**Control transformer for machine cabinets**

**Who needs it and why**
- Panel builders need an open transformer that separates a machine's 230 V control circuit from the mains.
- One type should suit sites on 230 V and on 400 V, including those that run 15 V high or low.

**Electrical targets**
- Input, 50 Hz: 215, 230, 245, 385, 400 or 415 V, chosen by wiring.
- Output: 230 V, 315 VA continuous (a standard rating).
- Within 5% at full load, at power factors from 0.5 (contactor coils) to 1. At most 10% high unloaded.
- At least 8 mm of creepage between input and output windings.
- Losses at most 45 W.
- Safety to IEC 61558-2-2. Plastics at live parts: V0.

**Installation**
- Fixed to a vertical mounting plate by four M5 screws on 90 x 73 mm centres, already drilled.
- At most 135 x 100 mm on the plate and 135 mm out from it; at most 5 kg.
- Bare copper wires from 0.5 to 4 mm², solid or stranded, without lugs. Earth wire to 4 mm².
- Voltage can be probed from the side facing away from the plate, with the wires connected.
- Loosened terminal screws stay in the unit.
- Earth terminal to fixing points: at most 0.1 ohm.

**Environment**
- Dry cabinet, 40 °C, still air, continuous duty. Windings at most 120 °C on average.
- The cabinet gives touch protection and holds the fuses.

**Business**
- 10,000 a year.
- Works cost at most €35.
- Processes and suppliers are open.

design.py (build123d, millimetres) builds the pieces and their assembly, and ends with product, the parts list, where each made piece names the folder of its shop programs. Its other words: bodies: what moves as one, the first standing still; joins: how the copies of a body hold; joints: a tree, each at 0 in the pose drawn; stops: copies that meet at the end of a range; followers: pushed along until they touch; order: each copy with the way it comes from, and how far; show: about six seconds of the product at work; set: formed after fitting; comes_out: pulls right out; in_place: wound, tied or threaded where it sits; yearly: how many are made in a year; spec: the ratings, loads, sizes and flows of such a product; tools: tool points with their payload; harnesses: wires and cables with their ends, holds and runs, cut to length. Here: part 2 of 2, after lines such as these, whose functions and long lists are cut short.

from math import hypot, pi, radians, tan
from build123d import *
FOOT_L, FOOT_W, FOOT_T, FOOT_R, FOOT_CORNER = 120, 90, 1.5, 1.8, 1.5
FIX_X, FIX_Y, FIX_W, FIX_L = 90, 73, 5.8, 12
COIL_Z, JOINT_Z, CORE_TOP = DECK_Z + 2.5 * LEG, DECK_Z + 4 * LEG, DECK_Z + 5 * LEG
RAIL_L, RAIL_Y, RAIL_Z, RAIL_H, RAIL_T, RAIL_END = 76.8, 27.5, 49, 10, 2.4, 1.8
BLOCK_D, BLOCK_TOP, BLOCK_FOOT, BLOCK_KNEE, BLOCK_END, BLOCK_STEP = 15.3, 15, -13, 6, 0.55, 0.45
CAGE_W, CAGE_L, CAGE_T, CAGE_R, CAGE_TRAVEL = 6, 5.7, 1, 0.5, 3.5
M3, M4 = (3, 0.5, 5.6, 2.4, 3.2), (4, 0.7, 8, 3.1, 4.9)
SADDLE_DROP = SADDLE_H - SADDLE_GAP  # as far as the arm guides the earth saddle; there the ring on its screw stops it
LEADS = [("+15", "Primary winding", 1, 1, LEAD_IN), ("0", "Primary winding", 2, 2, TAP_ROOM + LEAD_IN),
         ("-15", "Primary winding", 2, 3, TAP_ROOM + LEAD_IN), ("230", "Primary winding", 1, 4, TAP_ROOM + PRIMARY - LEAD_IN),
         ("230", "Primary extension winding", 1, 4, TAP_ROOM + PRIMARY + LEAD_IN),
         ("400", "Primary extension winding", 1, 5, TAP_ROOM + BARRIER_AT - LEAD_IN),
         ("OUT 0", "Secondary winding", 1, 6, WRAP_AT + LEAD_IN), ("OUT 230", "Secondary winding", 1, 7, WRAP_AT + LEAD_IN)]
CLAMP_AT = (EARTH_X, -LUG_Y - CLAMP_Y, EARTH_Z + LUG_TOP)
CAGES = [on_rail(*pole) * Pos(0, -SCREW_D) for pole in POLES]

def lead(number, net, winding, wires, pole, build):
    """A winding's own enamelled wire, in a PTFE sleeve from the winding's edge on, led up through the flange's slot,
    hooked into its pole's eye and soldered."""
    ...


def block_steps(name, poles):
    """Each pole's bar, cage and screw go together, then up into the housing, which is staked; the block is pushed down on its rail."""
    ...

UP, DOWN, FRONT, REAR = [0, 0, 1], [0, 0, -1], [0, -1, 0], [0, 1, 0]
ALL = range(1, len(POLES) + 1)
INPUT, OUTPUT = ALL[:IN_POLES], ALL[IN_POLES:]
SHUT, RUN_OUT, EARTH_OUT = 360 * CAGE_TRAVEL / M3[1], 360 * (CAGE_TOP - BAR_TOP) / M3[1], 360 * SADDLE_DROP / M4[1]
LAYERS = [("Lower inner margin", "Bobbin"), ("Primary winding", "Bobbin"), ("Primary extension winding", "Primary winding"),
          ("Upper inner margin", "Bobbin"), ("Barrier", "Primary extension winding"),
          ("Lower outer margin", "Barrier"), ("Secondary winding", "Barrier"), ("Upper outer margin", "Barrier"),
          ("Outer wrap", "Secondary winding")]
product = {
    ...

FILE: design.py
    "joins": [
        # TIG across the sheets: in the grooves of the core's two end faces, and under its ends; the centre leg only butts
        ["I stack-1", "E stack-1", "weld"], ["Foot plate-1", "E stack-1", "weld"],
        # Layers are wound tight, bobbin and insulators are trapped in the core; their glue is the impregnating varnish
        *[[f"{layer}-1", f"{under}-1", "glue"] for layer, under in LAYERS],
        ["Bobbin-1", "E stack-1", "glue"], *[[f"Window insulator-{n}", "Bobbin-1", "glue"] for n in (1, 2)],
        ["Input housing-1", "Bobbin-1", "snap"], ["Output housing-1", "Bobbin-1", "snap"],
        *[["Input housing-1" if n in INPUT else "Output housing-1", f"{name}-{n}", join]
          for n in ALL for name, join in (("Current bar", "stake"), ("Apron", "snap"))],
        ["Retaining ring-1", "Earth screw-1", "snap"],
        ["Input marker-1", "Input housing-1", "glue"], ["Output marker-1", "Output housing-1", "glue"],
        ["Rating label-1", "I stack-1", "glue"]],  # all three are self-adhesive
    "joints": [
        *[{"name": f"cage {n}", "type": "slide", "on": "frame", "moves": f"cage {n}", "at": list(place.position), "axis": UP,
           "range": [0, CAGE_TRAVEL]} for n, place in zip(ALL, CAGES)],
        # Turned on past open, a screw climbs out of its thread and idles under the housing's roof; a push starts it again
        *[{"name": f"screw {n}", "type": "screw", "on": f"cage {n}", "moves": f"screw {n}", "at": list(place.position), "axis": DOWN,
           "pitch": M3[1], "range": [-RUN_OUT, SHUT], "comes_out": True} for n, place in zip(ALL, CAGES)],
        # The arm guides the saddle until it is 4 open, which takes any wire to 4 mm2; there the screw's ring stops it
        {"name": "earth saddle", "type": "slide", "on": "frame", "moves": "earth saddle", "at": CLAMP_AT, "axis": DOWN,
         "range": [0, SADDLE_DROP]},
        {"name": "earth screw", "type": "screw", "on": "earth saddle", "moves": "earth screw", "at": CLAMP_AT, "axis": UP,
         "pitch": M4[1], "range": [0, EARTH_OUT]}],
    "followers": [
        *[{"joint": f"cage {n}", "between": [f"Terminal screw-{n}", f"Current bar-{n}"], "toward": -1} for n in ALL],  # the screw stands on the bar
        {"joint": "earth saddle", "between": ["Earth screw-1", "Spring washer-2"], "toward": 1}],  # it hangs by the screw's head
    "stops": [
        *[{"joint": f"cage {n}", "at": at, "between": [f"Clamp cage-{n}", f"Current bar-{n}"]} for n in ALL for at in (0, CAGE_TRAVEL)],
        {"joint": "earth saddle", "at": 0, "between": ["Earth saddle-1", "Earth lug-1"]},
        {"joint": "earth screw", "at": EARTH_OUT, "between": ["Earth saddle-1", "Retaining ring-1"]}],
    "harnesses": [lead(number, *line) for number, line in enumerate(LEADS, 1)],
    "order": [
        {"put": ["Bobbin-1"]},
        *[{"put": [f"{layer}-1"], "in_place": "wound"} for layer, _ in LAYERS],
        *block_steps("Input", INPUT), *block_steps("Output", OUTPUT),
        {"put": [f"Apron-{n}" for n in INPUT], "from": FRONT, "travel": 15},
        {"put": [f"Apron-{n}" for n in OUTPUT], "from": REAR, "travel": 15},
        {"put": ["Window insulator-1"], "from": [1, 0, 0], "travel": 10},
        {"put": ["Window insulator-2"], "from": [-1, 0, 0], "travel": 10},
        {"put": ["E stack-1"], "from": DOWN, "travel": 70},
        {"put": ["I stack-1"], "from": UP, "travel": 40},
        {"put": ["Foot plate-1"], "from": DOWN, "travel": 10},
        # Here the unit is welded, then varnished and baked with its terminals, the lug's seat and the foot's slots masked
        {"group": "earth terminal", "steps": [
            {"put": ["Earth lug-1"]},
            {"put": ["Washer-1"], "from": FRONT, "travel": 25},
            {"put": ["Spring washer-1"], "from": FRONT, "travel": 25},
            {"put": ["Lug screw-1"], "from": FRONT, "travel": 85},
            *[{"put": [copy], "from": REAR, "travel": 65} for copy in ("Toothed washer-1", "Insulating sleeve-1")]]},
        {"put": ["@earth terminal"], "from": FRONT, "travel": 65},
        *[{"put": [copy], "from": REAR, "travel": 20} for copy in ("Insulating washer-1", "Large washer-1", "Lock nut-1")],
        {"put": ["Earth saddle-1"], "from": DOWN, "travel": 10},
        *[{"put": [copy], "from": UP, "travel": 15} for copy in ("Spring washer-2", "Earth screw-1")],
        {"put": ["Retaining ring-1"], "from": FRONT, "travel": 15},
        {"put": ["Input marker-1", "Output marker-1", "Rating label-1"], "from": UP, "travel": 20}],
    "show": [
        {"move": {"earth screw": EARTH_OUT / 3}, "seconds": 1.2}, {"move": {"earth screw": 0}, "seconds": 1.2},
        {"move": {f"screw {n}": SHUT for n in ALL}, "seconds": 2}, {"move": {f"screw {n}": 0 for n in ALL}, "seconds": 1.6}],
    "spec": {
        "size": [FOOT_L, FOOT_W, COIL_Z + RAIL_Z + BLOCK_TOP], "grams": 4000,
        # Volts are the input's, amps and fault current the 230 V output's; the fuses (output 1.6 A slow) are the cabinet's
        "volts": 400, "amps": 1.37, "watts": 315, "hz": 50, "ka": 0.025, "cooling": "AN", "ip": 0,
        "watts_lost": 36,  # 26 in the copper at 115 C, 10 in the iron
        "mates": [["E stack-1", "EI core 120"], ["Bobbin-1", "EI bobbin 120"], ["Foot plate-1", f"holes {FIX_X}"], ["Foot plate-1", f"holes {FIX_Y}"]],
        "swap": {"pull": UP, "grip": "I stack-1", "release": "the wires' clamps and four M5 screws", "live": False, "tools": True}},
}
